# Swimming manta ray robot for pool research

**Who needs it and why**
- A university laboratory that studies flapping-fin swimming builds and repairs the robot itself, five a year.
- It needs an untethered robot shaped like a manta ray: two broad pectoral fins, a tail fin and a trailing whip.

**Swimming**
- The pectoral fins beat at 0.4 Hz through at least 80° of travel, and can be held up for gliding.
- The wave that runs from front to back along each fin can be changed between trials by command. Left and right strokes are independent.
- The tail fin can be held at least 45° up or down.
- At least 8 minutes of continuous swimming on one charge.
- A blocked fin mustn't break anything: each driven joint bears 4.9 N m.

**Size, mass and trim**
- Fits flat in a 1,050 × 900 mm crate, whip included.
- At most 10 kg, so that one person can lift it out.
- Floats up slowly when power is off. Trim can be corrected at the poolside without opening anything sealed.

**Environment and safety**
- Chlorinated fresh water, 3 m deep for one hour, IP68.
- A person in the water can stop the fins by hand, without the radio.

**Must work with**
- The laboratory's inertial unit: 45 × 46 × 24 mm, two M3 screws 39 mm apart, RS-232.
- Four 19 mm motion-capture balls with M4 threads.
- A 7.4 V supply, a 433 MHz radio link, and an infrared remote ashore.
- A 5 V, 2 A charging supply: full within 3 hours, with the hull shut.
- It also measures depth, and the range ahead on two lines.

**Cost**
- At most €5,000 a robot for parts and materials, with tooling spread over the first five. The inertial unit is extra.

The designer's answer:

**What the water and a blocked fin ask**

1. **Loads.** At 3 m the pressure is 1,000 × 9.81 × 3 = 29 kPa. A stroke of ±40° at 0.4 Hz peaks at 40 × 2π × 0.4 = 100°/s. The worst structural case is a blocked fin, with 4.9 N m at a joint.

**Keeping a wide body under 10 kg**

2. **Flood most of it.** A robot that hardly floats weighs what it displaces. The body alone encloses about 184 × 550 × 120 × 0.69 = 8.4 litres, and each fin about 2.3. Sealed throughout, it would need some 13 kg to sink. So only a central box and three small pods in the head are dry. Head lobes, back, fin roots and stern flood through vents and drains.

3. **A printed box whose floor is the belly.** It is 184 mm wide and 313 mm long. A bought tube would be cheap, but one that takes the 138 mm electronics deck makes the body thicker than its present 130 mm and has no flat walls for the drives. An injection mould can't be paid back by five robots under the cost aim. The box is therefore powder-printed PA12, impregnated against seepage and machined at its seals.

4. **One large opening.** A 3 mm aluminium lid closes a 144 × 273 mm hatch. At 3 m it is bent to about 0.6 × 0.0294 × 144² / 3² = 41 MPa. Even three times that, at the edge of a fitting's hole, is far below the 275 MPa at which 6061 yields. Water pressure pushes it onto a 3 mm nitrile gasket in a 2.4 mm groove, which is a 20% squeeze. Eighteen screws hold it. Four others hold the back cover, so trimming leaves the seal alone.

**A wave that can be changed by command**

5. **Three driven rays in each fin.** One motor with cranks would need fewer drives, but fixes the wave in metal. Two rays can only twist a fin; three can curve it. The pitch is 80 mm: an 18 mm ray, a 58.5 mm hood over the servo, and 3.5 mm of clearance in all. A fourth drive would make the row 9 + 3 × 80 + 69.5 = 318.5 mm, longer than the box.

6. **Waterproof servos outside the dry box.** Inside it, seven turning shafts would need seals through the wall. Outside, only still cables pass, each through an M8 gland. All seven servos are alike: 1.6 N m rated, 4.9 N m stall, 400°/s free.

7. **Torque.** Water drag on a whole fin is about ½ × 1,000 × 2 × 1.75² × 2.7×10⁻⁴ m⁵ = 0.8 N m. Stretching the skin adds to it. With 20° of lag between rays I estimate 1.8 N m peak and 1.15 N m rms at the front servo. This is still to be tested.

8. **Arm and ray.** Each aluminium arm sits on the servo's horn, and the ray is clamped to its tongue. At 4.9 N m the tongue sees 4,900 / 36 = 136 MPa at a screw hole. The 2.5 mm rays would see 4,900 / 15.2 = 322 MPa at their holes if the clamp carried nothing. The tail skeleton, 16 mm wide there, would see 373 MPa. If the tip of one lobe alone is blocked, that branch sees 4,900 / 90 × 80 / 10.73 = 406 MPa at its root. 6061 yields near 275 MPa, so rays and skeleton are 7075, at about 500. Carbon sheet is lighter, but in pool water it would drive corrosion of the aluminium arm wherever a screw bridges the PET pads between them.

9. **No outer bearing.** The ray hangs on the servo's own two bearings. An outer bearing would need a bracket inside the moving skin. The price is a tilting load on the spline.

**Skins that move but come off**

10. **Silicone over the rays.** The fin is hollow at its root and thins to a 4 mm web. It is symmetrical above and below, so one mould serves left and right, which the cost aim calls for. Beaded cuffs lie in grooves of printed frames under screwed strips. Silicone adhesive bonds the pectoral rays in their pockets. Round-nosed hoods keep the stretched skin off the servos.

**Sensing, power and stopping**

11. **Range and depth.** A laser behind a window in each lobe sits in a dry pod, so no floodwater lies between laser and window. The pressure sensor looks out of the notch between the lobes.

12. **Battery.** Seven servos at stall draw 7 × 3.8 = 26.6 A at 7.4 V, and the electronics 1 A. On a full pack, at 8.4 V, that becomes about 31 A: under the pack's 45 A, but over the 30 A fuse. The servos' stall cut-off must be matched to the fuse's time curve. The pack is 7.4 V, 1,500 mAh. A capped socket under the back cover charges it at 1 A. If the cover had to come off for it, the hull wouldn't be shut, and the upright fin and the shims leave no room for fingers. So the back has an 18 mm opening over the socket, with a rubber stopper. A hose of 10 mm bore and 13 mm outside, pushed over the 11 mm cap, turns it through the opening, and the charging plug follows.

13. **Stop by magnet.** Infrared doesn't carry in water, and a push button would need another moving seal. A magnet that had to be brought to the robot would fail a swimmer who has none. So an orange rubber plug with a 10 × 5 mm magnet rides beside the upright fin and holds a normally open reed switch on the lid closed, with about 11 mT where 3 are enough. Pulling the plug out stops the fins, and so does a broken lead. A magnet left behind in the hull would keep them running, and glue doesn't hold on silicone. So the magnet is pressed into the plug past a lip, 1.5 mm thick, whose 7 mm hole keeps it in. Squeezed 0.4 mm in its hole, the plug grips with an estimated 0.1 × 368 × 0.4 = 15 N; at 1 m/s the water drags on its knob with only ½ × 1,000 × 1² × 3.7×10⁻⁴ = 0.2 N. It takes 4 g of lift. At the inertial unit, 250 mm away, its field is a steady 3 µT, so the compass is calibrated with the plug in.

14. **Trim.** Fifteen steel weights lie on the floor, and foam lies above the lid. Steel shims on four studs under the back cover give fine trim. Each takes 0.9 cm³ × (7.9 − 1) = 6 g of lift.

**Cables**

15. Each 3 mm servo lead runs round the rear of its case, through a hole in the drive plate and into its gland. It gets its plug inside, so nothing is potted. Leads to the lid hang in loops, so that the lid can be lifted far enough to pull their plugs.

**How it is made**

- Box, head, back cover, frames and strips: powder-printed PA12. Box and head get machining stock at selected seal faces.
- Side plates, brackets, arms: milled 6061, with holes drilled in jigs.
- Rays and skeleton: routed from 7075 sheet.
- Lid, caudal plate, deck, clamps, pads, foam: laser-cut flat. The laser shelves are also bent.
- Skins: silicone moulded round a core that draws out through the root. The stop plug is cast in a firmer silicone.
- Windows: turned acrylic, polished.

**Order of assembly and service**

1. Fit inserts, glands and lasers to the box. Pass the head's plugs through the front wall and screw the head on.
2. Build each drive at the bench, three to a side plate. Screw the plates to the box, push the leads through their glands and tighten the caps.
3. Slide the frames over the drives, then fit rays and skeleton.
4. Fit weights, inertial unit, battery and deck.
5. Draw on the skins, bond the pectoral rays, and screw down the strips.
6. Close the lid, test under vacuum, then fit the back cover with its stopper and stop plug, and trim in the pool.

To change a fin servo, take off the strips, roll back the skin's root to reach the ray screws, and remove skin and frame. The lid comes off too, to free the lead from its plug.

**Check against the brief**

- **Crate:** met; 934 mm span and about 805 mm length with the whip, in 1,050 × 900 mm.
- **Mass:** met dry; nominally 8.6 kg, and 8.7 kg in the trim budget with cables. Lifted out, it still holds about 13 − 8.7 = 4.3 kg of water and misses the 10 kg; larger drains must shed it during the lift, their size to be worked out and tested.
- **Stroke:** travel met, −40° to +50°. Beating at 0.4 Hz under load is to be tested, since the estimated peak passes the servo's rating. More than 20° of lag may overload the front servo. Holding the fins up for a glide is to be tested too.
- **Settable wave and independent sides:** provided by separate drives; how much lag the servos bear is to be tested.
- **Tail:** ±55° of travel; holding it in the water is to be tested.
- **Blocked joint, 4.9 N m:** arms, rays and skeleton stay below yield. On a full pack the stall torque may reach 4.9 × 8.4 / 7.4 = 5.6 N m, and the tail's branch 461 MPa, too near yield: the servos' torque must be limited or the branch widened. Brackets and drive plates are still to be calculated. Servo bearings, splines and the inserts in the nylon box are to be tested, and the servos checked for play between trials.
- **8 minutes:** 1.5 Ah / 8 A gives 11 minutes, with 7 A for the servos at rated load and 1 A for the electronics; to be tested with an aged pack.
- **Charging:** 1.5 hours at 1 A plus the final taper, about 2 hours; to be tested. Lid and back cover both stay on: the socket is reached through the stoppered opening in the back.
- **3 m for an hour, IP68:** to be tested. Chlorinated water may pit the bare aluminium lid, horns, arms and ray clamps under their stainless screws; they must pass a soak test or be anodised.
- **Floating and trim:** estimated lift is only about 50 − 4 = 46 g with the stop plug in, so trapped air matters; to be tested. Shims are reached without opening a seal.
- **Stop in the water:** provided; the swimmer pulls out the orange plug and needs nothing of his own. The stop and the plug's grip are to be tested.
- **Interfaces:** met for the inertial unit (two M3 screws 39 mm apart, RS-232), the markers (four 19 mm balls on M4 studs) and the supply (a 7.4 V pack). The remote's receiver sits behind the left window; its reach ashore is to be tested. Radio range under water, depth readings and laser readings through water are to be tested. A lost link stops the fins.
- **Cost:** not costed; parts, materials and a fifth of the tooling must be added up against the €5,000 before release. Printed hull pieces, one pectoral mould and seven equal drives serve it.
- **Other weak spot:** each fin frame's nose thins to about 0.4 mm where it meets the head. It carries and seals nothing, but nylon that thin may not print whole and breaks in handling, so the nose must be thickened or cut back.

The model that follows still lacks the larger drains, sturdier or shorter noses on the fin frames, and a wider tail branch or a torque limit. They must be in place before the robot is released.

design.py (build123d, millimetres) builds the pieces and their assembly, and ends with product, the parts list, where each made piece names the folder of its shop programs. Its other words: bodies: what moves as one, the first standing still; joins: how the copies of a body hold; joints: a tree, each at 0 in the pose drawn; cables: drawn only; order: each copy with the way it comes from, and how far; show: about six seconds of the product at work; flexes: a piece that bends as the hinge; yearly: how many are made in a year; spec: the ratings, loads, sizes and flows of such a product; drives: what moves each axis; balances: it walks, flies, swims or balances. Part 1 of 3:

FILE: design.py
"""Manta ray underwater robot: two three-rayed pectoral fins and a caudal fin, each ray on a servo of its own.

x runs across the span to the robot's left, y aft from the nose, z up. The hull's pieces and the skins
have their origin at the nose, on the plane of the fins.
"""

import functools
import math
from itertools import accumulate

from build123d import *


# ---- Outer form
MID = 65  # the plane of the fins above the belly: half the thickness
HULL_X = 92  # half the width of head, box, cover and caudal fin
CROWN = 15  # how far the back falls from the spine to the hull's side
TRAILING = 1.5  # half the thickness of a trailing edge
# The aerofoil of every section: part of the chord, part of the greatest thickness
FOIL = [(0.005, 0.17), (0.02, 0.33), (0.05, 0.49), (0.1, 0.66), (0.18, 0.83), (0.28, 0.95), (0.4, 1), (0.55, 0.94), (0.7, 0.73), (0.85, 0.35), (1, 0)]
# The hull's plan, with a head lobe and a caudal lobe: x, leading edge, trailing edge
HULL_PLAN = [(0, 25, 560), (7, 22, 562), (17, 15, 567), (28, 6, 570), (39, -2, 571), (50, -5, 570), (61, -2, 566), (73, 10, 558), (83, 27, 546), (89, 41, 535), (HULL_X, 50, 528)]
# The pectoral fin, a thick root that runs out into a 4 mm web: x, leading edge, trailing edge, and the half thickness
FIN = [(HULL_X, 50, 528, 50), (100, 68, 524, 48), (113, 85, 513, 44), (132, 98, 496, 38), (160, 110, 470, 29), (200, 126, 432, 16), (250, 145, 397, 5.5), (300, 166, 369, 2.5), (350, 189, 342, 2), (400, 215, 319, 2),
       (435, 238, 307, 2), (455, 257, 300, 2), (464, 271, 294, 2), (467, 280, 289, 2)]
# The flooded room in the fin's root, in the same rows
FIN_ROOM = [(HULL_X - 1, 56, 514, 47), (100, 78, 509, 45), (113, 93, 498, 41), (132, 105, 480, 35), (160, 118, 452, 26), (200, 138, 410, 13.3), (230, 158, 378, 6.2), (256, 184, 342, 2.2)]
# A low ridge lies over each ray: its silicone above the ray and beside it, and where it starts beyond the knee
RIDGE_COVER, RIDGE_SIDE, RIDGE_ROOT = 3, 10, 30
# The whip as it trails, from the spine that it raises between the caudal lobes: x, y, radius, and how much wider than high it is
WHIP = [(0, 490, 18, 1.6), (0, 515, 15.5, 1.5), (0, 540, 11.5, 1.3), (0, 565, 8.5, 1.1), (-1, 600, 7, 1), (-3, 640, 4.8, 1), (-3, 680, 3.6, 1), (4, 715, 3, 1), (19, 745, 2.6, 1), (42, 770, 2.3, 1),
        (70, 789, 1.9, 1), (99, 804, 1.2, 1)]
LOBE_NOTCH = (526, 7)  # where each caudal lobe leaves the pectoral fin: y, half its length
# The upright fin: z, leading edge, trailing edge, half thickness
DORSAL = [(44, 326, 388, 10), (56, 337, 384, 8.5), (68, 348, 381, 7), (78, 357, 379, 5), (84, 364, 378, 3), (87, 370, 376, 1.2)]
SEAM = 0.3  # between neighbouring shells
BOX_Y = (82, 395)  # the box's front and rear face
BAND_X, BAND_Y = 108, 430  # where the hard hull ends and the silicone begins
NOSE_Y = 3  # the flat on each head lobe
EYE_X, EYE_D = 50, 32
PORT_MOUTH = (12, 28)  # the round recess between the lobes: its diameter, and the y of its floor
CHEEK_X, CHEEK_Z = (74, 84), -7  # two ports in each side of the head: the front one floods it, the rear one leads to a screw
MARKERS = [(0, 91), (-64, 208), (-10, 286), (70, 282)]  # an uneven pattern, which the cameras tell apart from any side
MARKER_D, POST_H, POST_D, PAD_H = 19, 5, (12, 8), 0.6

# ---- Drives; a drive's own frame has its origin on the shaft, x along the ray and y toward the servo
SHAFT_X = 140
RAY_Y = (140, 220, 300)
SHAFT_OUT = SHAFT_X - HULL_X  # from the box's wall to a shaft
CAUDAL_Y = BOX_Y[1] + SHAFT_OUT
SERVO_L, SERVO_W, SERVO_H, SERVO_R = 40, 20, 40, 2.5  # standard-size servo case
SERVO_X, SERVO_Y = -10, 11  # the case's middle, and its top
EAR_Y, EAR_T, EAR_L = 21, 2.5, 54
EAR_HOLES = [(SERVO_X + i * 24, k * 5) for i in (-1, 1) for k in (-1, 1)]  # standard 48 x 10
LEAD_Y, LEAD_X = 45, 11  # the end of the lead's grommet
SPLINE_D, SPLINE_TEETH, SPLINE_Y = 5.9, 25, 6  # 25T servo spline
HORN_D, HORN_T, HORN_PCD, PILOT_D, PILOT_H = 20, 3, 14, 8, 1.5
HORN_HOLES = [(HORN_PCD / 2 * math.cos(math.radians(a)), HORN_PCD / 2 * math.sin(math.radians(a))) for a in range(45, 360, 90)]
ARM_W, ARM_L, TONGUE_Z, TONGUE_T, RAY_CLAMP_T = 9, 33, -2.25, 6, 3
PLATE_T, PLATE_H, PLATE_Y = 6, 42, (106, 382)
FOOT_X = PLATE_T - SHAFT_OUT  # the plate's outer face
BRACKET_T, BRACKET_H, BRACKET_TIP, BRACKET_R, FOOT_L, FOOT_T = 6, 28, 20, 10, 20, 5
WINDOW_PLAY = 0.3
FOOT_HOLES = [(8, -8), (8, 8)]  # y, z
PLATE_SCREW_Y, PLATE_SCREW_Z = 29, 15
GLAND_Y, GLAND_D, GLAND_H, GLAND_L, GLAND_CAP = 54, 14, 6, 12, (9, 8)  # M8 cable gland; its cap's flats and height
GLAND_HOLE, SPOT_DEPTH = 16, 0.5  # round its head, in the plates, and as a spot face on the box
GLAND_NUT = (13, 4)  # ISO 4035 M8
LUGS_Y, LUG_W, LUG_T, LUG_L, LUG_SCREW_X, LUG_GRIP = (118, 209, 376), 10, 6, 16, 108.5, 10
STERN_PLATE_X, STERN_SCREW_X = (-26, 70), (-18, 40)
# Where it leaves its clamp, a ray is bent to 65 MPa at the servo's rated torque and 200 at its stall, of the 500 at which it yields
RAYS = {"Front": (284, 3), "Middle": (214, 2.5), "Rear": (159, 2.5)}  # length, thickness
RAY_ROOT, RAY_KNEE, RAY_W, RAY_TIP_W, SWEEP = 13, 36, 18, 6, 24
RAY_HOLES = (18, 28)
SKELETON_T = 2.5
BRANCH_ROOT, BRANCH_TIP, FORK_X = 36, (90, 76), 80
RAY_PLAY = 0.1  # a ray in its pocket
# The primed rays are bonded in their pockets with silicone adhesive, which also fills their key holes and so rivets the skin's two faces through them.
# The stretched skin's 35 N then shear 6000 mm2 of bond at 0.006 MPa, and the tips bear nothing
KEY_D, KEY_PITCH, KEYS = 3, 12, 4

# ---- Frames under the skins
FRAME_X, STERN_Y = 122, 446
# Each skin has a cuff above and below, which a screwed strip squeezes and which ends in a bead twice as thick; heights are from the skin's inner face
CUFF_H, CUFF_GAP, CUFF_W, BEAD_H, BEAD_W, STRIP_SEAT = 1.8, 1.5, 3, 1.7, 3, 3.3
CUFF_IN = CUFF_W + BEAD_W
STRIP_Y, STRIP_HOLES = 112, [(97, 140 + 66 * k) for k in range(5)]
STERN_STRIP_X, STERN_STRIP_Y, STERN_STRIP_HOLES = 80, 414, [(60 * k, 419) for k in (-1, 0, 1)]
STRIP_PAD, STRIP_GRIP, STRIP_SINK = 9.4, 4, 1.2  # a flat, square pad at each screw: its width, its height, and how far it is sunk in the frame
STRIP_SLOT = 0.6  # the room that a fin strip's slots and pads add along it: its screws' span may differ from the frame's by 1 mm
FRAME_WALL, SKIN_WALL = 3, 4
CAUDAL_ROOM_Y = 512
# A round-nosed hood keeps the stretched skin off each servo, bracket and lead; in the drive's own frame
HOOD_R, HOOD_WALL, HOOD_NOSE_X, HOOD_Y, HOOD_EDGE = 17.5, 2, 9, (11, 69.5), 1.8
POST_W = 8  # of the fin frame's post on the middle lug, where it passes an arm
# Every flooded room has a vent at its highest point and a drain at its lowest; surface tension holds back under 5 mm of air at such holes
VENT_D, FIN_VENT_D = 8, 6.5
FIN_VENTS_Y, HEAD_VENT, STERN_VENT_Y, STERN_DRAINS_X, COVER_PORT = (173, 239, 305), (42, 36), 402, (-24, 0, 24), (40, 45)
STERN_LUG_X, STERN_LUG_W, STERN_LUG_L, STERN_LUG_T = 78, 14, 16, 10
GRIP = 6  # what an M4 x 12 screw clamps

# ---- Box, lid and head
WALL, FLOOR, RIM_Z, RIM_W, RIM_T = 5, 8, 20, 20, 10
LID_T, LID_EDGE, LID_PITCH = 3, 6.5, 50
GASKET_T, GASKET_W, GROOVE_H, GROOVE_W, GASKET_EDGE = 3, 4, 2.4, 6, 12.5  # squeezed 20%, in a groove filled to 83%
COVER_T, SKIRT_T, COVER_FOOT_T, COVER_RIB_Z = 2.5, 2, 3, 52
SEAT_Z = -40  # the top of the floor's ribs
RIB_T = 4
HEAD_BACK_Y = 70  # the inner face of the head's bulkhead
HEAD_PORT = (28, 38, -9)  # width, height and middle of the recess for each laser's shelf
POD, POD_WALL = (28, 24, -2), 4  # the same of each laser's dry pod
SENSOR_PORT_D, LEAD_HOLE_D = 24, 14  # a four-pole JST PH plug, 10.8 across its corners, passes beside another lead
POD_CORD, POD_GROOVE = 2.5, (3.3, 1.9)  # an O-ring round each pod's mouth, squeezed 24% in a groove filled to 78%
LASER_SEAL, SENSOR_PORT_SEAL = 48, 27  # their bores
SEAL_STRETCH = 1.02  # each ring on the head's joint grips its groove's inner flank, and stays there while the head slides on
HEAD_HOLES = [(s * x, z) for s in (-1, 1) for x, z in ((19, -25), (CHEEK_X[1], CHEEK_Z))]
# Two more screws, from inside the hatch, draw the box's rim to the head between the tops of the rings; each has an O-ring of its own on the joint.
# The rings' 870 N then open the joint by 0.06 mm at most: they stay squeezed 22%, and 19% once the nylon is wet and has crept
UPPER_HEAD_HOLES, UPPER_GRIP, UPPER_SEAL = [(s * 21.5, 11) for s in (-1, 1)], 14, 8
SMALL_CORD, SMALL_GROOVE = 1.5, (2, 1.15)  # squeezed 23% in a groove filled to 77%
EYE_BORE, EYE_PLUG, EYE_PLAY, EYE_GROOVE = 24, 8, 0.1, (20, 3, 3)  # the groove's diameter, width and place, for a 20 x 2.5 O-ring
EYE_LEAD_IN = 0.7  # at 30 degrees
SENSOR_Y, SENSOR_D, SENSOR_L, SENSOR_SEAL = 42, 20, 34, 14
SENSOR_INSERT_HOLE = (9, 11)
MELT_RELIEF = (11, 1)  # keeps the melt round the sensor's insert under the O-ring's seat
LASER_SIZE, LASER_Y, LASER_Z = (24, 46, 12), 16, -8
LASER_HOLES_Y = (32, 54)
SHELF_T, SHELF_Y, SHELF_DROP, SHELF_SCREW = 2, 26, 18, (6.5, -20)
AERIAL_Y, VALVE_Y, CHARGE_X = 362, 112, 22
# The stop's reed stands upright on the lid, just under the plug with its magnet beside the upright fin
STOP_X, STOP_H = -26, 20
# The cover's two openings, for the stop plug and for the stopper over the charging socket: diameter, length, depth of the flat seat, and the head's diameter and height
OPENING_D, OPENING_L, OPENING_SINK, OPENING_HEAD = 18, 6.5, 1.6, (22, 2)
STOP_MAGNET, STOP_KNOB, STOP_SQUEEZE = (10, 5), (24, 7, 24), 0.4  # the knob's diameter, thickness and top

# ---- In the box
IMU_SIZE, IMU_Y, IMU_HOLES_Y = (45, 46, 24), 127, (-19.5, 19.5)
BATTERY_SIZE, BATTERY_Y, CLAMP_X, CLAMP_T = (72, 35, 16), 229, 44, 2
CUSHION_T, CUSHION_SEAT = 5, 3.4
# Trim: 8.69 kg displaces 8.74 litres and lies level; the stop plug takes 4 g of that lift. Its weight acts 5.2 mm under its buoyancy with the fins flat, 3.8 in the glide, and 3 with every fin at the top of its range
WEIGHT_SIZE, WEIGHT_PITCH, WEIGHT_X, WEIGHT_Z = (25, 52, 12), 26, -2, (-50, -50, -45)  # off the middle against the caudal servo; the seats' heights from the keel outward
FRONT_WEIGHTS, REAR_WEIGHTS = ([(WEIGHT_X + k * WEIGHT_PITCH, y, WEIGHT_Z[abs(k)]) for k in range(-2, 3)] for y in (178, 285))  # two layers in front
FLOAT_SIZE, FLOAT_Y = (160, 212, 20), 236
UPPER_FLOAT_SIZE, UPPER_FLOAT_Y = (112, 198, 8), 243
# Fine trim, with the lid shut: four studs under the cover take up to six shims each. One shim takes 6 g of lift; moved aft it gives 2 degrees of pitch, moved across 0.8 of roll
SHIM_D, SHIM_T, SHIM_Z, SHIMS, STUD_L = 28, 1.5, 40, 2, 20
SHIM_STUDS = [(s * 50, y) for y in (110, 358) for s in (-1, 1)]
DECK_W, DECK_Y, DECK_Z, DECK_T = 138, (111, 350), -14, 3
DECK_HOLES = [(s * 63, y) for s in (-1, 1) for y in (117, 229, 335)]
BOARD_SIZE, BOARD_T, BOARD_HOLES = (100, 80), 1.6, [(i * 45, k * 35) for i in (-1, 1) for k in (-1, 1)]
SAFETY_Y, MASTER_Y, SPACER_H = 160, 244, 8
POWER_SIZE, POWER_Y, POWER_EAR_X = (44, 34, 18), 329, 27
RADIO_SIZE, RADIO_AT, RADIO_EAR_Y = (22, 26, 12), (-48, 324), 18
CHARGER_SIZE, CHARGER_AT, CHARGER_EAR_X = (24, 34, 8), (46, 314), 17
MODULE_EAR_T = 2
# x and z of the plugs behind the charger and the radio, and ahead of the power module
CHARGE_PLUG, BALANCE_PLUG, AERIAL_PLUG, INFRARED_PLUG, PLUG_L = (39, -7), (51, -7), (-41, -3), (-15, -7), 9
BALANCE_LEAD_X = 28  # where it leaves the battery
LEAK_AT = (0, 257, -56)  # at the lowest point of the bilge
XT60_SIZE, XT60_IN, XT60_PITCH = (15.6, 16, 8), 7, 7.2
# Sockets on the boards: where each mouth lies, from the board's middle
SERVO_SOCKETS_Y, CAUDAL_SOCKET_X, RADIO_SOCKET_X, LOGIC_SOCKET_X, TERMINAL_PITCH = (-22, 0, 22), 33, -29, 18, 5.08
LASER_SOCKET_X, SIDE_SOCKET_Y, STOP_SOCKET_Y, LINK_SOCKET = 30, -18, 14, (-20, 33)
PLUG_ROOM, PEG_IN = 7, 4.6  # the side sockets stand back from the edge by their plugs' length; each has a 3 mm peg behind its mouth

CLEAR = {3: 3.4, 4: 4.5, 8: 8.2}  # clearance holes
SINK_D, SINK_DEPTH = 9, 2.25  # countersink for ISO 10642 M4
INSERT_L, INSERT_DEPTH = 6, 8  # the stock heat-set inserts are slim ones, for a hole 1 over the thread
FAR = 1000

LID_Z = RIM_Z + LID_T
BOX_L, BOX_MID = BOX_Y[1] - BOX_Y[0], sum(BOX_Y) / 2
DECK_TOP = DECK_Z + DECK_T
BOARD_Z = DECK_TOP + SPACER_H
SOCKET_Z = BOARD_Z + BOARD_T + 3
XT60_Y = POWER_Y + POWER_SIZE[1] / 2 - XT60_IN
CLAMP_Z = SEAT_Z + BATTERY_SIZE[2] + CUSHION_SEAT
LID_SEAL = (2 * (HULL_X - GASKET_EDGE), BOX_L - 2 * GASKET_EDGE, 14.5)
PLATE_X = HULL_X + PLATE_T
SIDE_HOLES = [(s * (HULL_X - LID_EDGE), BOX_Y[0] + LID_EDGE + k * LID_PITCH) for s in (-1, 1) for k in range(7)]
LID_HOLES = SIDE_HOLES + [(s * (HULL_X - LID_EDGE) / 3, y) for s in (-1, 1) for y in (BOX_Y[0] + LID_EDGE, BOX_Y[1] - LID_EDGE)]
COVER_HOLES = [(x, y + LID_PITCH / 2) for x, y in (SIDE_HOLES[k] for k in (0, 5, 7, 12))]  # between the lid's screws: the seal doesn't depend on them
RIM_HOLES = LID_HOLES + COVER_HOLES
COVER_SEAT_Z = LID_Z + COVER_FOOT_T
SPACERS = [(x, y0 + y) for y0 in (SAFETY_Y, MASTER_Y) for x, y in BOARD_HOLES]
MODULE_HOLES = [(s * POWER_EAR_X, POWER_Y) for s in (-1, 1)] + [(RADIO_AT[0], RADIO_AT[1] + s * RADIO_EAR_Y) for s in (-1, 1)]
MODULE_HOLES += [(CHARGER_AT[0] + s * CHARGER_EAR_X, CHARGER_AT[1]) for s in (-1, 1)]
UP, DOWN, AFT, FORE = (0, 0, 1), (0, 0, -1), (0, 1, 0), (0, -1, 0)
ON_FLOOR = (Align.CENTER, Align.CENTER, Align.MIN)
HANGING = (Align.CENTER, Align.CENTER, Align.MAX)


def facing(point, out):
    """The place of a hole's mouth, a screw or an insert, with z out of the face."""
    return Location(Plane(point, z_dir=out))


def raised(places, by):
    return [place * Pos(0, 0, by) for place in places]


# Where inserts and penetrators sit in the box
RIM_SEATS = [facing((x, y, RIM_Z), UP) for x, y in RIM_HOLES]
PLATE_SEATS = [facing((s * HULL_X, y + PLATE_SCREW_Y, k * PLATE_SCREW_Z), (s, 0, 0)) for s in (1, -1) for y in RAY_Y for k in (-1, 1)]
PLATE_SEATS += [facing((x, BOX_Y[1], k * PLATE_SCREW_Z), AFT) for x in STERN_SCREW_X for k in (-1, 1)]
GLAND_SPOTS = [facing((s * HULL_X, y + GLAND_Y, 0), (s, 0, 0)) for s in (1, -1) for y in RAY_Y] + [facing((GLAND_Y, BOX_Y[1], 0), AFT)]
GLAND_SEATS, NUT_SEATS = raised(GLAND_SPOTS, -SPOT_DEPTH), raised(GLAND_SPOTS, -WALL - GLAND_NUT[1])
HEAD_SEATS, UPPER_SEAL_SEATS = ([facing((x, BOX_Y[0], z), FORE) for x, z in holes] for holes in (HEAD_HOLES, UPPER_HEAD_HOLES))
STERN_SEATS = [facing((s * STERN_LUG_X, BOX_Y[1] + STERN_LUG_L - STERN_LUG_W / 2, -STERN_LUG_T / 2), DOWN) for s in (1, -1)]
SHELF_SEATS = [facing((s * EYE_X + k * SHELF_SCREW[0], BOX_Y[0], SHELF_SCREW[1]), FORE) for s in (1, -1) for k in (-1, 1)]
FRONT_SEATS, REAR_SEATS = ([facing(at, UP) for at in row] for row in (FRONT_WEIGHTS, REAR_WEIGHTS))
WEIGHT_SEATS = FRONT_SEATS + REAR_SEATS
IMU_SEATS = [facing((0, IMU_Y + y, SEAT_Z), UP) for y in IMU_HOLES_Y]
CLAMP_SEATS = [facing((s * CLAMP_X, BATTERY_Y, CLAMP_Z), UP) for s in (-1, 1)]
DECK_SEATS = [facing((x, y, DECK_Z), UP) for x, y in DECK_HOLES]
FLOOR_SEATS = WEIGHT_SEATS + IMU_SEATS + CLAMP_SEATS + DECK_SEATS
# ... and in head, lid and cover
POD_SEALS = [(facing((s * EYE_X, BOX_Y[0], HEAD_PORT[2]), AFT), LASER_SEAL) for s in (1, -1)] + [(facing((0, BOX_Y[0], 0), AFT), SENSOR_PORT_SEAL)]
UPPER_HEAD_SEATS = [facing((x, BOX_Y[0], z), AFT) for x, z in UPPER_HEAD_HOLES]
EYE_SEATS = [facing((s * EYE_X, NOSE_Y, 0), FORE) for s in (1, -1)]
SENSOR_SEAT = facing((0, SENSOR_Y, 0), AFT)
LID_PORTS = [(0, AERIAL_Y), (0, VALVE_Y), (CHARGE_X, AERIAL_Y), (STOP_X, AERIAL_Y)]
LID_SEATS = [facing((x, y, LID_Z), UP) for x, y in LID_PORTS]
SHIM_SEATS = [facing((x, y, SHIM_Z), DOWN) for x, y in SHIM_STUDS]
HEAD_VENTS = [facing((s * HEAD_VENT[0], BOX_Y[0] + WALL, HEAD_VENT[1]), AFT) for s in (-1, 1)]  # through the cover's skirt and the head's bulkhead


# ---------------------------------------------------------------- Features that many pieces share

def block(x, y, z, mode=Mode.ADD):
    """A box between limits."""
    with Locations((x[0], y[0], z[0])):
        Box(x[1] - x[0], y[1] - y[0], z[1] - z[0], align=Align.MIN, mode=mode)


def about(middle, size):
    return middle - size / 2, middle + size / 2


ALL = about(0, 2 * FAR)


def bore(places, d, depth, mode=Mode.SUBTRACT):
    """A round hole, or with Mode.ADD a boss, that runs in from each place."""
    with Locations(*places):
        Cylinder(d / 2, depth, align=HANGING, mode=mode)


def insert_holes(places, thread):
    """For heat-set inserts: 1 over the thread, 2 deeper than the insert."""
    bore(places, thread + 1, INSERT_DEPTH)


def hexagon(across, height, z=0, mode=Mode.ADD):
    with BuildSketch(Plane.XY.offset(z)) as flats:
        RegularPolygon(across / 2, 6, major_radius=False)
    extrude(flats.sketch, height, mode=mode)


def countersinks(places):
    """Through a drive plate, for ISO 10642 M4."""
    bore(places, CLEAR[4], PLATE_T)
    with Locations(*places):
        Cone(CLEAR[4] / 2, SINK_D / 2, SINK_DEPTH, align=HANGING, mode=Mode.SUBTRACT)


def faired(rows, count):
    """Rows at even steps on a smooth curve through the given ones."""
    steps = [math.dist(a, b) for a, b in zip(rows, rows[1:])]
    rates = [[(v - u) / h for u, v in zip(a, b)] for a, b, h in zip(rows, rows[1:], steps)]
    slopes = [rates[0], *([(p * k + q * h) / (h + k) for p, q in zip(a, b)] for a, b, h, k in zip(rates, rates[1:], steps, steps[1:])), rates[-1]]
    run, out = [0, *accumulate(steps)], []
    for i in range(count):
        s = run[-1] * i / (count - 1)
        k = min(sum(r <= s for r in run), len(steps)) - 1
        t, h = (s - run[k]) / steps[k], steps[k]
        out.append([(1 + 2 * t) * (1 - t) ** 2 * a + t * (1 - t) ** 2 * h * p + t * t * (3 - 2 * t) * b + t * t * (t - 1) * h * q for a, b, p, q in zip(rows[k], rows[k + 1], slopes[k], slopes[k + 1])])
    return out


def aerofoil(x, nose, tail, half, edge=TRAILING):
    """The section at x: one curve from the trailing edge round the nose and back."""
    upper = [(math.sqrt(u), nose + u * (tail - nose), half * h + edge * u ** 3) for u, h in FOIL]
    ring = [*upper[::-1], (0, nose, 0), *((-t, y, -z) for t, y, z in upper)]
    curve = Edge.make_spline([Vector(x, y, z) for _, y, z in ring], parameters=[1 - t for t, _, _ in ring])
    return Face(Wire([curve, Edge.make_line(curve @ 1, curve @ 0)]))


@functools.cache
def hull_form(wall=0, side=None):
    """The body between the fins, or what lies one wall's thickness inside it; its flat sides may lie in by another."""
    plan = [(-x, nose, tail) for x, nose, tail in HULL_PLAN[:0:-1]] + HULL_PLAN
    with BuildPart() as form:
        loft([aerofoil(x * (1 - (side or wall) / HULL_X), nose + 1.4 * wall, tail - 2 * wall, MID - CROWN * (x / HULL_X) ** 2 - 0.9 * wall, TRAILING / (1 + wall / 8)) for x, nose, tail in faired(plan, 41)])
    return form.part


@functools.cache
def fin_form():
    with BuildPart() as form:
        loft([aerofoil(*row) for row in faired(FIN, 36)])
    return form.part


@functools.cache
def fin_room(wall=0):
    """The room in the fin's root, or what lies one wall's thickness inside it."""
    with BuildPart() as form:
        loft([aerofoil(x, nose + 1.8 * wall, tail - 2 * wall, half - 0.9 * wall, 0.75) for x, nose, tail, half in faired(FIN_ROOM[:5] if wall else FIN_ROOM, 20)])
    return form.part


def clipped(form, x=ALL, y=ALL, z=ALL):
    with BuildPart() as part:
        add(form)
        block(x, y, z, Mode.INTERSECT)
    return part.part


@functools.cache
def on_back(x, y):
    """A place just clear of the back, square to it."""
    point, normal = max(hull_form().find_intersection_points(Axis((x, y, 0), UP)), key=lambda hit: hit[0].Z)
    return facing(point + normal * PAD_H, normal)


def marker_seats():
    return [on_back(x, y) for x, y in MARKERS]


def cover_openings():
    """Over the charging socket, and over the stop's reed."""
    return [on_back(x, AERIAL_Y) for x in (CHARGE_X, STOP_X)]


def seal_ring(width, height, corner, grow=0):
    """A gasket's band or, grown on both sides, its groove."""
    with BuildSketch() as ring:
        RectangleRounded(width + 2 * grow, height + 2 * grow, corner + grow)
        RectangleRounded(width - 2 * (GASKET_W + grow), height - 2 * (GASKET_W + grow), corner - GASKET_W - grow, mode=Mode.SUBTRACT)
    return ring.sketch


def gasket_groove(seal):
    return seal_ring(*seal, (GROOVE_W - GASKET_W) / 2)


def ring_groove(bore_d, width):
    """For a face O-ring of that bore, a little stretched."""
    inner = round(bore_d * SEAL_STRETCH / 2, 1)
    with BuildSketch() as ring:
        Circle(inner + width)
        Circle(inner, mode=Mode.SUBTRACT)
    return ring.sketch


def pods(wall=0):
    """The lasers' pods, as x and z."""
    with BuildSketch() as both:
        with Locations(*[(s * EYE_X, POD[2]) for s in (-1, 1)]):
            RectangleRounded(POD[0] + 2 * wall, POD[1] + 2 * wall, 4 + wall)
    return both.sketch


# ---------------------------------------------------------------- Hull

def nut_pocket():
    """Holds a gland's nut on the inner wall, so that the gland is screwed tight from outside."""
    with BuildPart() as pocket:
        Cylinder(GLAND_NUT[0] / 2 + 3, GLAND_NUT[1], align=ON_FLOOR)
        hexagon(GLAND_NUT[0] + 2 * SEAM, GLAND_NUT[1], mode=Mode.SUBTRACT)
    return pocket.part


def box_room():
    """The dry room, less the ribs, bosses and posts that stand in it."""
    with BuildPart() as room:
        with BuildSketch(Plane.XY.offset(RIM_Z - RIM_T)):
            with Locations((0, BOX_MID)):
                RectangleRounded(2 * (HULL_X - WALL), BOX_L - 2 * WALL, 5)
        extrude(amount=-2 * MID)
        add(Pos(0, 0, FLOOR) * hull_form(), mode=Mode.INTERSECT)
        for y in (*[IMU_Y + y for y in IMU_HOLES_Y], BATTERY_Y - 12, BATTERY_Y + 12):
            for x in ((-FAR, -15), (-11, 11), (15, FAR)):  # the gaps lead a leak to the probe
                block(x, about(y, RIB_T), (-MID, SEAT_Z), Mode.SUBTRACT)
        with Locations(*[Pos(x, y + s * 16, z) for x, y, z in FRONT_WEIGHTS + REAR_WEIGHTS for s in (-1, 1)]):  # two ribs under each weight
            Box(WEIGHT_PITCH - 4, RIB_T, MID, align=HANGING, mode=Mode.SUBTRACT)
        for s in (-1, 1):  # the battery's cradle
            block(about(0, 40), about(BATTERY_Y + s * (BATTERY_SIZE[1] / 2 + 2), 3), (-MID, SEAT_Z + 8), Mode.SUBTRACT)
            block(about(s * (BATTERY_SIZE[0] / 2 + 2), 3), about(BATTERY_Y, 12), (-MID, SEAT_Z + 8), Mode.SUBTRACT)
        bore(FLOOR_SEATS, 10, MID)
        bore([facing(LEAK_AT, UP)], 18, FLOOR)
        bore([seat for seat in PLATE_SEATS if seat.position.Z < 0] + HEAD_SEATS, 11, INSERT_L + 5)
        bore(SHELF_SEATS, 9, INSERT_L + 4)
        bore(UPPER_SEAL_SEATS, 13, RIM_W)
        with Locations(*NUT_SEATS):
            add(nut_pocket(), mode=Mode.SUBTRACT)
    return room.part


def box_blank(stock=0):
    """The box as it is sintered, with stock on its rim and its front face."""
    with BuildPart() as box:
        add(clipped(hull_form(), y=(BOX_Y[0] - stock, BOX_Y[1]), z=(-FAR, RIM_Z + stock)))
        add(box_room(), mode=Mode.SUBTRACT)
        with BuildSketch(Plane.XY.offset(RIM_Z - RIM_T)):  # the hatch
            with Locations((0, BOX_MID)):
                RectangleRounded(2 * (HULL_X - RIM_W), BOX_L - 2 * RIM_W, 8)
        extrude(amount=RIM_T + stock, mode=Mode.SUBTRACT)
        for s in (-1, 1):  # lugs for the stern frame
            block(about(s * STERN_LUG_X, STERN_LUG_W), (BOX_Y[1], BOX_Y[1] + STERN_LUG_L), about(0, STERN_LUG_T))
        insert_holes(STERN_SEATS, 4)
        insert_holes(FLOOR_SEATS, 3)
        bore([facing((x, BOX_Y[0] - stock, 0), FORE) for x in (-EYE_X, 0, EYE_X)], LEAD_HOLE_D, WALL + stock)
        bore(raised(UPPER_HEAD_SEATS, RIM_W), 8, RIM_W - UPPER_GRIP)  # the upper head screws lie sunk in the hatch's edge
    return box.part


def make_box():
    """The dry electronics box; its floor is the belly. Its seal faces and the hole patterns for lid, head and plates are machined."""
    with BuildPart() as box:
        add(box_blank())
        extrude(Pos(0, BOX_MID, RIM_Z) * gasket_groove(LID_SEAL), -GROOVE_H, mode=Mode.SUBTRACT)
        insert_holes(RIM_SEATS + PLATE_SEATS + HEAD_SEATS, 4)
        insert_holes(SHELF_SEATS, 3)
        bore(UPPER_SEAL_SEATS, CLEAR[4], UPPER_GRIP)
        for seat in UPPER_SEAL_SEATS:
            extrude(seat * ring_groove(UPPER_SEAL, SMALL_GROOVE[0]), -SMALL_GROOVE[1], mode=Mode.SUBTRACT)
        bore(GLAND_SPOTS, GLAND_HOLE, SPOT_DEPTH)
        bore(GLAND_SPOTS, CLEAR[8], WALL)
    return box.part


def head_blank(stock=0):
    """The head as it is sintered, with stock on its rear face, the windows' seats and the pressure sensor's."""
    back, port = Plane.XZ.offset(-BOX_Y[0]), facing((0, BOX_Y[0], 0), AFT)
    mouth = back.offset(-stock)
    with BuildPart() as room:
        add(clipped(hull_form(WALL), y=(NOSE_Y + WALL, HEAD_BACK_Y)))
        bore(EYE_SEATS, EYE_BORE + 7, EYE_PLUG + 2)
        extrude(back * pods(POD_WALL), BOX_Y[0], mode=Mode.SUBTRACT)
        bore([port], SENSOR_PORT_D + 2 * POD_WALL, BOX_Y[0])
    with BuildPart() as head:
        add(clipped(hull_form(), y=(NOSE_Y - stock, BOX_Y[0] + stock)))
        add(room.part, mode=Mode.SUBTRACT)
        with BuildSketch(mouth):  # room for the shelves' feet
            with Locations(*[(s * EYE_X, HEAD_PORT[2]) for s in (-1, 1)]):
                RectangleRounded(*HEAD_PORT[:2], 3)
        extrude(amount=BOX_Y[0] - HEAD_BACK_Y - POD_WALL + stock, mode=Mode.SUBTRACT)
        extrude(back * pods(), BOX_Y[0] - NOSE_Y - EYE_PLUG - 2, mode=Mode.SUBTRACT)
        bore(raised([port], stock), SENSOR_PORT_D, BOX_Y[0] - SENSOR_Y)
        bore(raised(EYE_SEATS, stock), EYE_BORE - 2 * stock, EYE_PLUG + 3 + stock)
        bore([facing((0, 0, 0), FORE)], *PORT_MOUTH)
        bore([facing((0, 0, 0), FORE)], 3, SENSOR_Y + stock)  # the pressure sensor's port
        bore([facing((s * CHEEK_X[0], 0, CHEEK_Z), FORE) for s in (-1, 1)], VENT_D, HEAD_BACK_Y - WALL)
        bore(raised(HEAD_SEATS, BOX_Y[0]), 8, BOX_Y[0] - GRIP)  # wells for the screws
        bore([facing((s * HEAD_VENT[0], HEAD_BACK_Y - 6, -MID), DOWN) for s in (-1, 1)], VENT_D, MID - 25)  # drains
        bore(HEAD_VENTS, VENT_D, BOX_Y[0] - HEAD_BACK_Y + WALL + 1)  # its air leaves aft, under the cover
    return head.part


def make_head():
    """Two flooded lobes; behind each window lies a dry pod for a laser, and between them one for the pressure sensor. Every seal's seat is machined."""
    with BuildPart() as head:
        add(head_blank())
        for seat, bore_d in POD_SEALS:
            extrude(seat * ring_groove(bore_d, POD_GROOVE[0]), -POD_GROOVE[1], mode=Mode.SUBTRACT)
        bore(raised(HEAD_SEATS, GRIP), CLEAR[4], GRIP)
        insert_holes(UPPER_HEAD_SEATS, 4)
        with Locations(*EYE_SEATS):  # lead-in for the O-ring
            Cone(EYE_BORE / 2, EYE_BORE / 2 + EYE_LEAD_IN, EYE_LEAD_IN / math.tan(math.radians(30)), align=HANGING, mode=Mode.SUBTRACT)
        bore([SENSOR_SEAT], *MELT_RELIEF)
        bore([SENSOR_SEAT], *SENSOR_INSERT_HOLE)  # for the pressure sensor's insert
    return head.part


def make_back_cover():
    """The raised back with the upright fin: a flooded fairing over the lid."""
    fin_sections = [Face(Wire.make_ellipse((tail - nose) / 2, half, Plane((0, (nose + tail) / 2, z), x_dir=AFT, z_dir=UP))) for z, nose, tail, half in faired(DORSAL, 14)]
    feet, openings = [facing((x, y, LID_Z), DOWN) for x, y in COVER_HOLES], cover_openings()
    with BuildPart() as room:
        add(clipped(Pos(0, 0, -COVER_T) * hull_form(), about(0, 2 * (HULL_X - SEAM - SKIRT_T)), about(BOX_MID, BOX_L - 2 * (SEAM + SKIRT_T)), (RIM_Z, FAR)))
        bore(feet, 11, MID)
        bore(raised(marker_seats(), 2), 11, INSERT_L + 6)
        bore(SHIM_SEATS, 11, MID)
        bore(openings, OPENING_HEAD[0] + 4, OPENING_SINK + OPENING_L)
        for y in (BOX_MID - 60, BOX_MID, BOX_MID + 60):  # ribs, with a gap for the air along the spine
            for x in ((-FAR, -6), (6, FAR)):
                block(x, about(y, SKIRT_T), (COVER_RIB_Z, FAR), Mode.SUBTRACT)
    with BuildPart() as cover:
        add(clipped(hull_form(), about(0, 2 * (HULL_X - SEAM)), about(BOX_MID, BOX_L - 2 * SEAM), (LID_Z, FAR)))
        loft(fin_sections)
        bore(marker_seats(), POST_D[0], 2, Mode.ADD)
        add(room.part, mode=Mode.SUBTRACT)
        insert_holes(marker_seats() + SHIM_SEATS, 4)
        bore(feet, CLEAR[4], MID)
        bore([facing((x, y, LID_Z), DOWN) for x, y in LID_HOLES], 9, 3.5)  # round the lid's screws
        bore([facing((x, y, COVER_SEAT_Z), DOWN) for x, y in COVER_HOLES], 8, MID)  # recessed screws
        bore([facing((0, AERIAL_Y, LID_Z), DOWN)], 8, 46)  # room for the aerial
        bore([facing((0, BOX_MID, LID_Z), DOWN)], VENT_D, MID)  # air vent at the crown
        bore(openings, OPENING_HEAD[0] + 2 * SEAM, OPENING_SINK)  # flat seats for stopper and stop plug
        bore(openings, OPENING_D, MID)
        bore(HEAD_VENTS, VENT_D, WALL)
        block(about(0, COVER_PORT[0]), about(BOX_Y[1], 2 * WALL), (LID_Z, COVER_PORT[1]), Mode.SUBTRACT)  # it floods and drains through the stern
    return cover.part


def strip_seats(form, holes):
    """Upright inserts, sunk a little in the form's upper face."""
    return [Pos(x, y, round(max(point.Z for point, _ in form.find_intersection_points(Axis((x, y, 0), UP))) - STRIP_SINK, 1)) for x, y in holes]


@functools.cache
def fin_seats():
    return strip_seats(fin_room(STRIP_SEAT), STRIP_HOLES)


@functools.cache
def stern_seats():
    return strip_seats(stern_room(STRIP_SEAT), STERN_STRIP_HOLES)


def and_below(seats):
    return seats + [facing((seat.position.X, seat.position.Y, -seat.position.Z), DOWN) for seat in seats]


def flat_pads(seats, solid, clear, slot=0):
    """Where strip and frame meet flat: a pad on one side of each seat, and room for its mate on the other."""
    with Locations(*seats):
        Box(STRIP_PAD + 2 * SEAM, STRIP_PAD + 2 * SEAM + slot, 2 * STRIP_GRIP, align=clear, mode=Mode.SUBTRACT)
        Box(STRIP_PAD, STRIP_PAD - slot, STRIP_GRIP, align=solid)


def strip_inserts(seats):
    flat_pads(seats, HANGING, ON_FLOOR)
    insert_holes(seats, 3)


def strip_holes(seats, slot=0):
    """A pad, a hole and a recess for each screw; in a long strip they are slots, fore and aft."""
    flat_pads(seats, ON_FLOOR, HANGING, slot)
    for d, reach in ((CLEAR[3], -STRIP_GRIP), (6.5, MID)):
        with BuildSketch(*raised(seats, STRIP_GRIP)) as holes:
            if slot:
                SlotCenterToCenter(slot, d, rotation=90)
            else:
                Circle(d / 2)
        extrude(holes.sketch, reach, mode=Mode.SUBTRACT)


def stern_room(wall=0):
    """The room in the caudal skin, or what lies so much further in above and below."""
    return hull_form(SKIN_WALL + wall, SKIN_WALL)


@functools.cache
def hood():
    """Over one drive, from the frame outward; open toward the arm, and shut behind the lead."""
    def outline(radius):
        with BuildSketch() as side:
            with Locations((HOOD_NOSE_X - SHAFT_OUT, 0)):
                SlotCenterToCenter(2 * SHAFT_OUT, 2 * radius)
        return Plane.XZ.offset(-HOOD_Y[0]) * side.sketch

    length, inner = HOOD_Y[1] - HOOD_Y[0], HOOD_R - HOOD_WALL
    with BuildPart() as part:
        extrude(outline(HOOD_R), -length)
        fillet(part.edges().filter_by(Plane.XZ), HOOD_EDGE)
        extrude(outline(inner), HOOD_WALL - length, mode=Mode.SUBTRACT)
        block((-FAR, FRAME_X - SHAFT_X - 4), ALL, about(0, 2 * inner), Mode.SUBTRACT)
        block((-FAR, FOOT_X + SEAM), ALL, ALL, Mode.SUBTRACT)
        bore([Pos(SERVO_X - SERVO_L / 2, LEAD_Y, HOOD_R)], FIN_VENT_D, 2 * HOOD_R)  # vent and drain, inside the frame's land
    return part.part


def fin_vents():
    """Up through frame and strip, between the strip's screws; the same holes are the drains below."""
    return [facing((STRIP_HOLES[0][0], y, PLATE_H / 2 + 3), DOWN) for y in FIN_VENTS_Y]


def make_fin_frame():
    """The fin's root: a nose, seats for two strips, grooves and a land for the skin, and a window and a hood for each servo. It slides over the drives onto the plate's lugs."""
    face, hollow = PLATE_X + SEAM, fin_room(STRIP_SEAT + FRAME_WALL)
    post = (face, PLATE_X + LUG_L + 2)
    with BuildPart() as room:
        add(clipped(hollow, (0, FRAME_X + 1), (LUGS_Y[0], BAND_Y - FRAME_WALL)))
        block((0, face + FRAME_WALL), ALL, ALL, Mode.SUBTRACT)
        for y in LUGS_Y[::2]:
            block(post, about(y, LUG_W + 4), ALL, Mode.SUBTRACT)
        block(post, about(LUGS_Y[1], LUG_W + 4), (HORN_D / 2 + 1, FAR), Mode.SUBTRACT)
    with BuildPart() as frame:
        add(clipped(fin_form(), (HULL_X + SEAM, BAND_X), (-FAR, STRIP_Y)))
        add(clipped(fin_room(STRIP_SEAT), (HULL_X + SEAM, BAND_X - CUFF_IN + SEAM), (STRIP_Y, BAND_Y)))
        add(clipped(fin_room(BEAD_H), (BAND_X - CUFF_IN + SEAM, BAND_X - CUFF_W), (STRIP_Y, BAND_Y)))
        add(clipped(fin_room(), (BAND_X - CUFF_W, FRAME_X), (-FAR, BAND_Y)))
        add(room.part, mode=Mode.SUBTRACT)
        strip_inserts(and_below(fin_seats()))
        block((0, face), (PLATE_Y[0] - 1, PLATE_Y[1] + 1), about(0, PLATE_H + 1), Mode.SUBTRACT)
        for y in RAY_Y:
            block((0, face + FRAME_WALL), (y - ARM_W + 1, y + HOOD_Y[1] - HOOD_WALL), about(0, 2 * (HOOD_R - HOOD_WALL)), Mode.SUBTRACT)
        with Locations(*[(SHAFT_X, y, 0) for y in RAY_Y]):
            add(hood())
        block(post, about(LUGS_Y[1], POST_W), (LUG_T / 2, HOOD_R))
        for y in LUGS_Y:
            block((0, post[1] + 1), about(y, LUG_W + 0.6), (-LUG_T / 2 - 0.5, LUG_T / 2), Mode.SUBTRACT)
        bore([facing((LUG_SCREW_X, y, 0), DOWN) for y in LUGS_Y], CLEAR[4], MID)
        bore([facing((LUG_SCREW_X, y, LUG_T / 2 + LUG_GRIP), DOWN) for y in LUGS_Y], 8, MID)
        for vent in fin_vents():  # each opens into the room right up to its roof
            x, y, z = vent.position
            bore([vent, facing((x, y, -z), UP)], FIN_VENT_D, MID)
            for reach in ((z, FAR), (-FAR, -z)):
                add(clipped(hollow, (x, face + FRAME_WALL), about(y, FIN_VENT_D - 0.5), reach), mode=Mode.SUBTRACT)
    return frame.part


def make_right_fin_frame():
    with BuildPart() as frame:
        add(make_fin_frame())
        mirror(about=Plane.YZ, mode=Mode.REPLACE)
    return frame.part


def make_left_strip():
    """Clamps the skin's cuff on top of the left fin and, turned over, under the right one."""
    with BuildPart() as strip:
        add(clipped(fin_form(), (HULL_X + SEAM, BAND_X), (STRIP_Y + SEAM, BAND_Y), (0, FAR)))
        add(clipped(fin_room(STRIP_SEAT), (0, BAND_X - CUFF_IN)), mode=Mode.SUBTRACT)
        add(clipped(fin_room(-CUFF_GAP), (BAND_X - CUFF_IN, FRAME_X)), mode=Mode.SUBTRACT)
        strip_holes(fin_seats(), STRIP_SLOT)
        bore(fin_vents(), FIN_VENT_D, MID)
    return strip.part


def make_right_strip():
    with BuildPart() as strip:
        add(make_left_strip())
        mirror(about=Plane.YZ, mode=Mode.REPLACE)
    return strip.part


def make_stern_strip():
    """Clamps the caudal skin's cuff, above and below."""
    with BuildPart() as strip:
        add(clipped(hull_form(), about(0, 2 * (STERN_STRIP_X - SEAM)), (STERN_STRIP_Y + SEAM, BAND_Y), (0, FAR)))
        add(clipped(stern_room(STRIP_SEAT), y=(BOX_Y[1], BAND_Y - CUFF_IN)), mode=Mode.SUBTRACT)
        add(clipped(stern_room(-CUFF_GAP), y=(BAND_Y - CUFF_IN, STERN_Y)), mode=Mode.SUBTRACT)
        strip_holes(stern_seats())
    return strip.part


def make_stern_frame():
    """The hull's end, with a hood over the caudal servo, seats for two strips, and grooves and a land for the caudal skin."""
    across, step = about(0, 2 * STERN_STRIP_X), BOX_Y[1] + STERN_LUG_L + 0.5
    with BuildPart() as room:
        add(clipped(hull_form(FRAME_WALL), y=(BOX_Y[1], step)))
        add(clipped(hull_form(SKIN_WALL + STRIP_SEAT + FRAME_WALL), y=(step, STERN_Y + 1)))
        for s in (-1, 1):  # posts under the box's lugs
            block(about(s * (STERN_LUG_X + 3), STERN_LUG_W + 6), (0, step), (-FAR, -STERN_LUG_T / 2), Mode.SUBTRACT)
        bore(and_below(stern_seats()), 8, INSERT_L + 4)
    with BuildPart() as frame:
        add(clipped(hull_form(), y=(BOX_Y[1] + SEAM, BAND_Y)))
        block(across, (STERN_STRIP_Y, FAR), ALL, Mode.SUBTRACT)
        add(clipped(stern_room(STRIP_SEAT), across, (STERN_STRIP_Y, BAND_Y - CUFF_IN + SEAM)))
        add(clipped(stern_room(BEAD_H), across, (BAND_Y - CUFF_IN + SEAM, BAND_Y - CUFF_W)))
        add(clipped(stern_room(), y=(BAND_Y - CUFF_W, STERN_Y)))
        add(room.part, mode=Mode.SUBTRACT)
        add(DRIVES[6] * hood())
        for x in (HOOD_Y[0] + 3, HOOD_Y[1] - 3):  # webs that carry the hood
            for reach in ((HOOD_R - 1, FAR), (-FAR, 1 - HOOD_R)):
                add(clipped(stern_room(STRIP_SEAT + 1), about(x, HOOD_WALL), (step, STERN_Y), reach))
        bore([facing((0, STERN_VENT_Y, 0), DOWN)], FIN_VENT_D, MID)  # air vent at the crown
        bore([facing((x, STERN_VENT_Y, -RIM_Z), UP) for x in STERN_DRAINS_X], VENT_D, MID)  # drains
        strip_inserts(and_below(stern_seats()))
        bore(raised(STERN_SEATS, GRIP), CLEAR[4], GRIP)
        bore(raised(STERN_SEATS, GRIP + MID), 8, MID)
    return frame.part


def make_window():
    """A clear plug in each lobe; its flange lies on z = 0."""
    groove_d, groove_w, groove_z = EYE_GROOVE
    plug = EYE_BORE / 2 - EYE_PLAY
    with BuildPart() as window:
        with BuildSketch(Plane.XZ) as half:
            Polygon((0, NOSE_Y), (0, -EYE_PLUG), (plug, -EYE_PLUG), (plug, -groove_z - groove_w), (groove_d / 2, -groove_z - groove_w), (groove_d / 2, -groove_z), (plug, -groove_z), (plug, 0),
                    (EYE_D / 2, 0), (EYE_D / 2, NOSE_Y), align=None)
            chamfer([v for v in half.vertices() if v.X > 0 and v.Y in (NOSE_Y, -EYE_PLUG)], 0.6)
        revolve(axis=Axis.Z)
    return window.part

def make_marker_post():
    with BuildPart() as post:
        Cone(POST_D[0] / 2, POST_D[1] / 2, POST_H - 1, align=ON_FLOOR)
        bore([Pos()], POST_D[0], 1, Mode.ADD)
        Hole(CLEAR[4] / 2)
    return post.part


def make_stop_plug():
    """A knob for the swimmer's hand; its flange lies on z = 0, and the magnet is pressed in from below, past a lip."""
    across, thick, top = STOP_KNOB
    with BuildPart() as plug:
        bore([Pos()], OPENING_D + STOP_SQUEEZE, OPENING_L, Mode.ADD)
        bore([Pos(0, 0, OPENING_HEAD[1])], OPENING_HEAD[0], OPENING_HEAD[1], Mode.ADD)
        bore([Pos(0, 0, top - 2)], 12, top - 2, Mode.ADD)
        bore([Pos(0, 0, top)], across, thick, Mode.ADD)
        chamfer(plug.edges().group_by(Axis.Z)[-1], 1.5)
        bore([facing((0, 0, -OPENING_L), DOWN)], STOP_MAGNET[0] - 3, OPENING_L - 1)
        bore([Pos()], *STOP_MAGNET)
    return plug.part


# ---------------------------------------------------------------- Silicone skins

def swept(along, across=0):
    """A point on a ray beyond its knee."""
    c, s = math.cos(math.radians(SWEEP)), math.sin(math.radians(SWEEP))
    return RAY_KNEE + along * c - across * s, along * s + across * c


def blade_length(length):
    """From a ray's knee to the centre of its round tip."""
    return length - (RAY_KNEE - RAY_ROOT) - RAY_TIP_W / 2


def fin_root(cuff=0):
    """What lies inboard of the pectoral skin, or of its cuffs; behind the frame the skin reaches in to the caudal fin."""
    with BuildPart() as root:
        block((-FAR, BAND_X + SEAM), (-FAR, STRIP_Y + 2 * SEAM), ALL)
        block((-FAR, BAND_X + SEAM - cuff), (-FAR, BAND_Y + 2 * SEAM), ALL)
        block((-FAR, HULL_X + 1.5), ALL, ALL)
    return root.part


def ridge(y, length, thickness):
    """The sleeve round a ray: a lens that tapers with it, runs out softly into the web, and rounds off beyond its tip."""
    reach, high = blade_length(length), thickness / 2 + RAY_PLAY + RIDGE_COVER
    way, tip = Vector(1, 0).rotate(Axis.Z, SWEEP), RAY_TIP_W / 2 + RIDGE_SIDE

    def lens(along, half, part=1):
        middle, side, top = Vector(SHAFT_X, y) + Vector(swept(along)), way.cross(Vector(UP)) * half * part, Vector(UP) * high * part ** 2
        return Face(Wire([Edge.make_three_point_arc(middle + side * s, middle + top * s, middle - side * s) for s in (1, -1)]))

    with BuildPart() as part:
        loft([lens(RIDGE_ROOT, RAY_W / 2 + RIDGE_SIDE), lens(reach, tip)])
        loft([lens(reach + tip * math.sin(t), tip, math.cos(t)) for t in map(math.radians, range(0, 75, 15))])
    return part.part


def pectoral_outside():
    with BuildPart() as skin:
        add(fin_form())
        for y, sizes in zip(RAY_Y, RAYS.values()):
            add(ridge(y, *sizes))
        add(fin_root(), mode=Mode.SUBTRACT)
        add(clipped(fin_room(-CUFF_H), (BAND_X + SEAM - CUFF_IN, BAND_X + SEAM), (STRIP_Y + 2 * SEAM, BAND_Y + 2 * SEAM)))  # the cuffs
        with BuildSketch():  # the notch beside the caudal lobe
            with Locations((HULL_X - 1, FIN[0][2] + 1)):
                RegularPolygon(11, 4)
        extrude(amount=MID, both=True, mode=Mode.SUBTRACT)
    return skin.part


def pectoral_core(full=0):
    """The skin's hollow with the beads at its mouth, and a round-ended pocket for each ray."""
    bead = BAND_X - CUFF_W - SEAM
    with BuildPart() as core:
        add(clipped(fin_room(BEAD_H + full), (HULL_X, bead)))
        add(clipped(fin_room(), (bead, FAR)))
        for y, (length, thickness) in zip(RAY_Y, RAYS.values()):
            reach, root, tip = blade_length(length), RAY_W / 2 + 1, RAY_TIP_W / 2 + 0.3
            with BuildSketch(Plane((SHAFT_X, y, 0))):
                with BuildLine():
                    Polyline(swept(reach, tip), swept(0, root), swept(0, -root), swept(reach, -tip))
                    ThreePointArc(swept(reach, -tip), swept(reach + tip), swept(reach, tip))
                make_face()
            extrude(amount=thickness / 2 + RAY_PLAY, both=True)
    return core.part


def make_pectoral_skin():
    """The same skin serves left and, turned over, right. Its own x runs along the rays, the way its core draws."""
    with BuildPart() as skin:
        with Locations(Rot(0, 0, -SWEEP)):
            add(pectoral_outside())
            add(pectoral_core(), mode=Mode.SUBTRACT)
    return skin.part


def caudal_outside():
    rows = faired(WHIP, 24)
    ways = [(b[0] - a[0], b[1] - a[1], 0) for a, b in zip([rows[0], *rows], [*rows[1:], rows[-1]])]
    with BuildPart() as skin:
        add(clipped(hull_form(), y=(BAND_Y + SEAM, FAR)))
        add(clipped(stern_room(-CUFF_H), about(0, 2 * (STERN_STRIP_X - SEAM)), (BAND_Y + SEAM - CUFF_IN, BAND_Y + SEAM)))  # the cuffs
        loft([Plane((x, y, 0), x_dir=UP, z_dir=way) * Face(Wire.make_circle(r).transform_geometry(Matrix([[1, 0, 0, 0], [0, wide, 0, 0], [0, 0, 1, 0]]))) for (x, y, r, wide), way in zip(rows, ways)])
        with BuildSketch():
            with Locations(*[(s * (HULL_X + 1), LOBE_NOTCH[0]) for s in (-1, 1)]):
                RegularPolygon(LOBE_NOTCH[1], 4)
        extrude(amount=MID, both=True, mode=Mode.SUBTRACT)
    return skin.part


def caudal_core(full=0):
    """The hollow with its beads, and the flat pocket for the skeleton."""
    bead = BAND_Y - CUFF_W - SEAM
    pocket = [(82.5, 40), (82.5, 88), (73, 99), (56, 112), (34, 112), (6, 92)]  # x, and y from the shaft
    with BuildPart() as core:
        add(clipped(stern_room(BEAD_H + full), y=(BAND_Y - CUFF_IN, bead)))
        add(clipped(stern_room(), y=(bead, CAUDAL_ROOM_Y)))
        with BuildSketch(Plane((0, CAUDAL_Y, 0))):
            Polygon(*pocket, *[(-x, y) for x, y in pocket[::-1]], align=None)
        extrude(amount=SKELETON_T / 2 + RAY_PLAY, both=True)
    return core.part


def make_caudal_skin():
    """Both rear lobes and the whip."""
    with BuildPart() as skin:
        add(caudal_outside())
        add(caudal_core(), mode=Mode.SUBTRACT)
    return skin.part


# ---------------------------------------------------------------- Drives

def make_side_plate():
    """Carries three drives and the fin frame; x = 0 lies on the box."""
    with BuildPart() as plate:
        with BuildSketch(Plane.YZ):
            with Locations((sum(PLATE_Y) / 2, 0)):
                RectangleRounded(PLATE_Y[1] - PLATE_Y[0], PLATE_H, 5)
            with Locations(*[(y + GLAND_Y, 0) for y in RAY_Y]):
                Circle(GLAND_HOLE / 2, mode=Mode.SUBTRACT)
        extrude(amount=PLATE_T)
        with BuildSketch(Plane.YZ.offset(PLATE_T)):
            with Locations(*[(y, 0) for y in LUGS_Y]):
                RectangleRounded(LUG_W, LUG_T, 1)
        extrude(amount=LUG_L)
        countersinks([facing((PLATE_T, y + PLATE_SCREW_Y, k * PLATE_SCREW_Z), (1, 0, 0)) for y in RAY_Y for k in (-1, 1)])
        countersinks([facing((0, y + dy, z), (-1, 0, 0)) for y in RAY_Y for dy, z in FOOT_HOLES])
        bore([facing((LUG_SCREW_X - HULL_X, y, LUG_T / 2), UP) for y in LUGS_Y], 4, LUG_T)  # M4
    return plate.part


def make_caudal_plate():
    """Carries the caudal drive; y = 0 lies on the box."""
    with BuildPart() as plate:
        with BuildSketch(Plane.XZ):
            with Locations((sum(STERN_PLATE_X) / 2, 0)):
                RectangleRounded(STERN_PLATE_X[1] - STERN_PLATE_X[0], PLATE_H, 5)
            with Locations((GLAND_Y, 0)):
                Circle(GLAND_HOLE / 2, mode=Mode.SUBTRACT)
            with Locations((-10, 0)):
                RectangleRounded(12, 15, 3, mode=Mode.SUBTRACT)
            with Locations((26, -PLATE_H / 2 - 3)):
                Circle(8, mode=Mode.SUBTRACT)
        extrude(amount=-PLATE_T)
        countersinks([facing((x, PLATE_T, k * PLATE_SCREW_Z), AFT) for x in STERN_SCREW_X for k in (-1, 1)])
        countersinks([facing((x, 0, z), FORE) for x, z in FOOT_HOLES])
    return plate.part


def make_servo_bracket():
    with BuildPart() as bracket:
        with BuildSketch(Plane.XZ.offset(-EAR_Y)) as web:
            with Locations((FOOT_X, 0)):
                Rectangle(BRACKET_TIP - FOOT_X, BRACKET_H, align=(Align.MIN, Align.CENTER))
            fillet(web.vertices().group_by(Axis.X)[-1], BRACKET_R)
            with Locations((SERVO_X, 0)):
                RectangleRounded(SERVO_L + 2 * WINDOW_PLAY, SERVO_W + 2 * WINDOW_PLAY, SERVO_R + WINDOW_PLAY, mode=Mode.SUBTRACT)
        extrude(amount=BRACKET_T)
        block((FOOT_X, FOOT_X + FOOT_T), (EAR_Y - FOOT_L, EAR_Y), about(0, BRACKET_H))
        bore([facing((x, EAR_Y, z), AFT) for x, z in EAR_HOLES], 4, BRACKET_T)  # M4
        bore([facing((FOOT_X, y, z), (-1, 0, 0)) for y, z in FOOT_HOLES], 4, FOOT_T)  # M4
    return bracket.part


def make_arm():
    """A hub on the horn's pilot, and a tongue under the ray."""
    with BuildPart() as arm:
        with BuildSketch(Plane.XZ) as side:
            Circle(HORN_D / 2)
            with Locations((0, TONGUE_Z)):
                Rectangle(ARM_L, TONGUE_T, align=(Align.MIN, Align.MAX))
            fillet([v for v in side.vertices() if v.Y < 0 and 1 < v.X < ARM_L - 1], 3)
            fillet(side.vertices().group_by(Axis.X)[-1], 1)
            Circle(PILOT_D / 2, mode=Mode.SUBTRACT)
            with Locations(*HORN_HOLES):
                Circle(CLEAR[3] / 2, mode=Mode.SUBTRACT)
        extrude(amount=ARM_W / 2, both=True)
        chamfer([e for e in arm.edges().filter_by(GeomType.CIRCLE) if abs(e.radius - PILOT_D / 2) < 0.01], 0.4)
        bore([facing((x, 0, TONGUE_Z), UP) for x in RAY_HOLES], 3, TONGUE_T)  # M3
    return arm.part


def ray(length, thickness):
    """A flat ray: a straight root on the arm, and a tapered blade swept aft, with key holes toward its tip, where it is bent least."""
    reach, half = blade_length(length), RAY_W / 2
    knee = half * math.tan(math.radians(SWEEP / 2))
    with BuildPart() as part:
        with BuildSketch() as plan:
            with BuildLine():
                Polyline(swept(reach, RAY_TIP_W / 2), (RAY_KNEE - knee, half), (RAY_ROOT, half), (RAY_ROOT, -half), (RAY_KNEE + knee, -half), swept(reach, -RAY_TIP_W / 2))
                ThreePointArc(swept(reach, -RAY_TIP_W / 2), swept(reach + RAY_TIP_W / 2), swept(reach, RAY_TIP_W / 2))
            make_face()
            fillet([v for v in plan.vertices() if abs(v.X - RAY_KNEE) < half], 30)
            fillet(plan.vertices().group_by(Axis.X)[0], 2)
            with Locations(*[(x, 0) for x in RAY_HOLES]):
                Circle(CLEAR[3] / 2, mode=Mode.SUBTRACT)
            with Locations(*[swept(reach - (k + 0.5) * KEY_PITCH) for k in range(KEYS)]):
                Circle(KEY_D / 2, mode=Mode.SUBTRACT)
        extrude(amount=thickness / 2, both=True)
    return part.part


def make_front_ray():
    return ray(*RAYS["Front"])


def make_middle_ray():
    return ray(*RAYS["Middle"])


def make_rear_ray():
    return ray(*RAYS["Rear"])
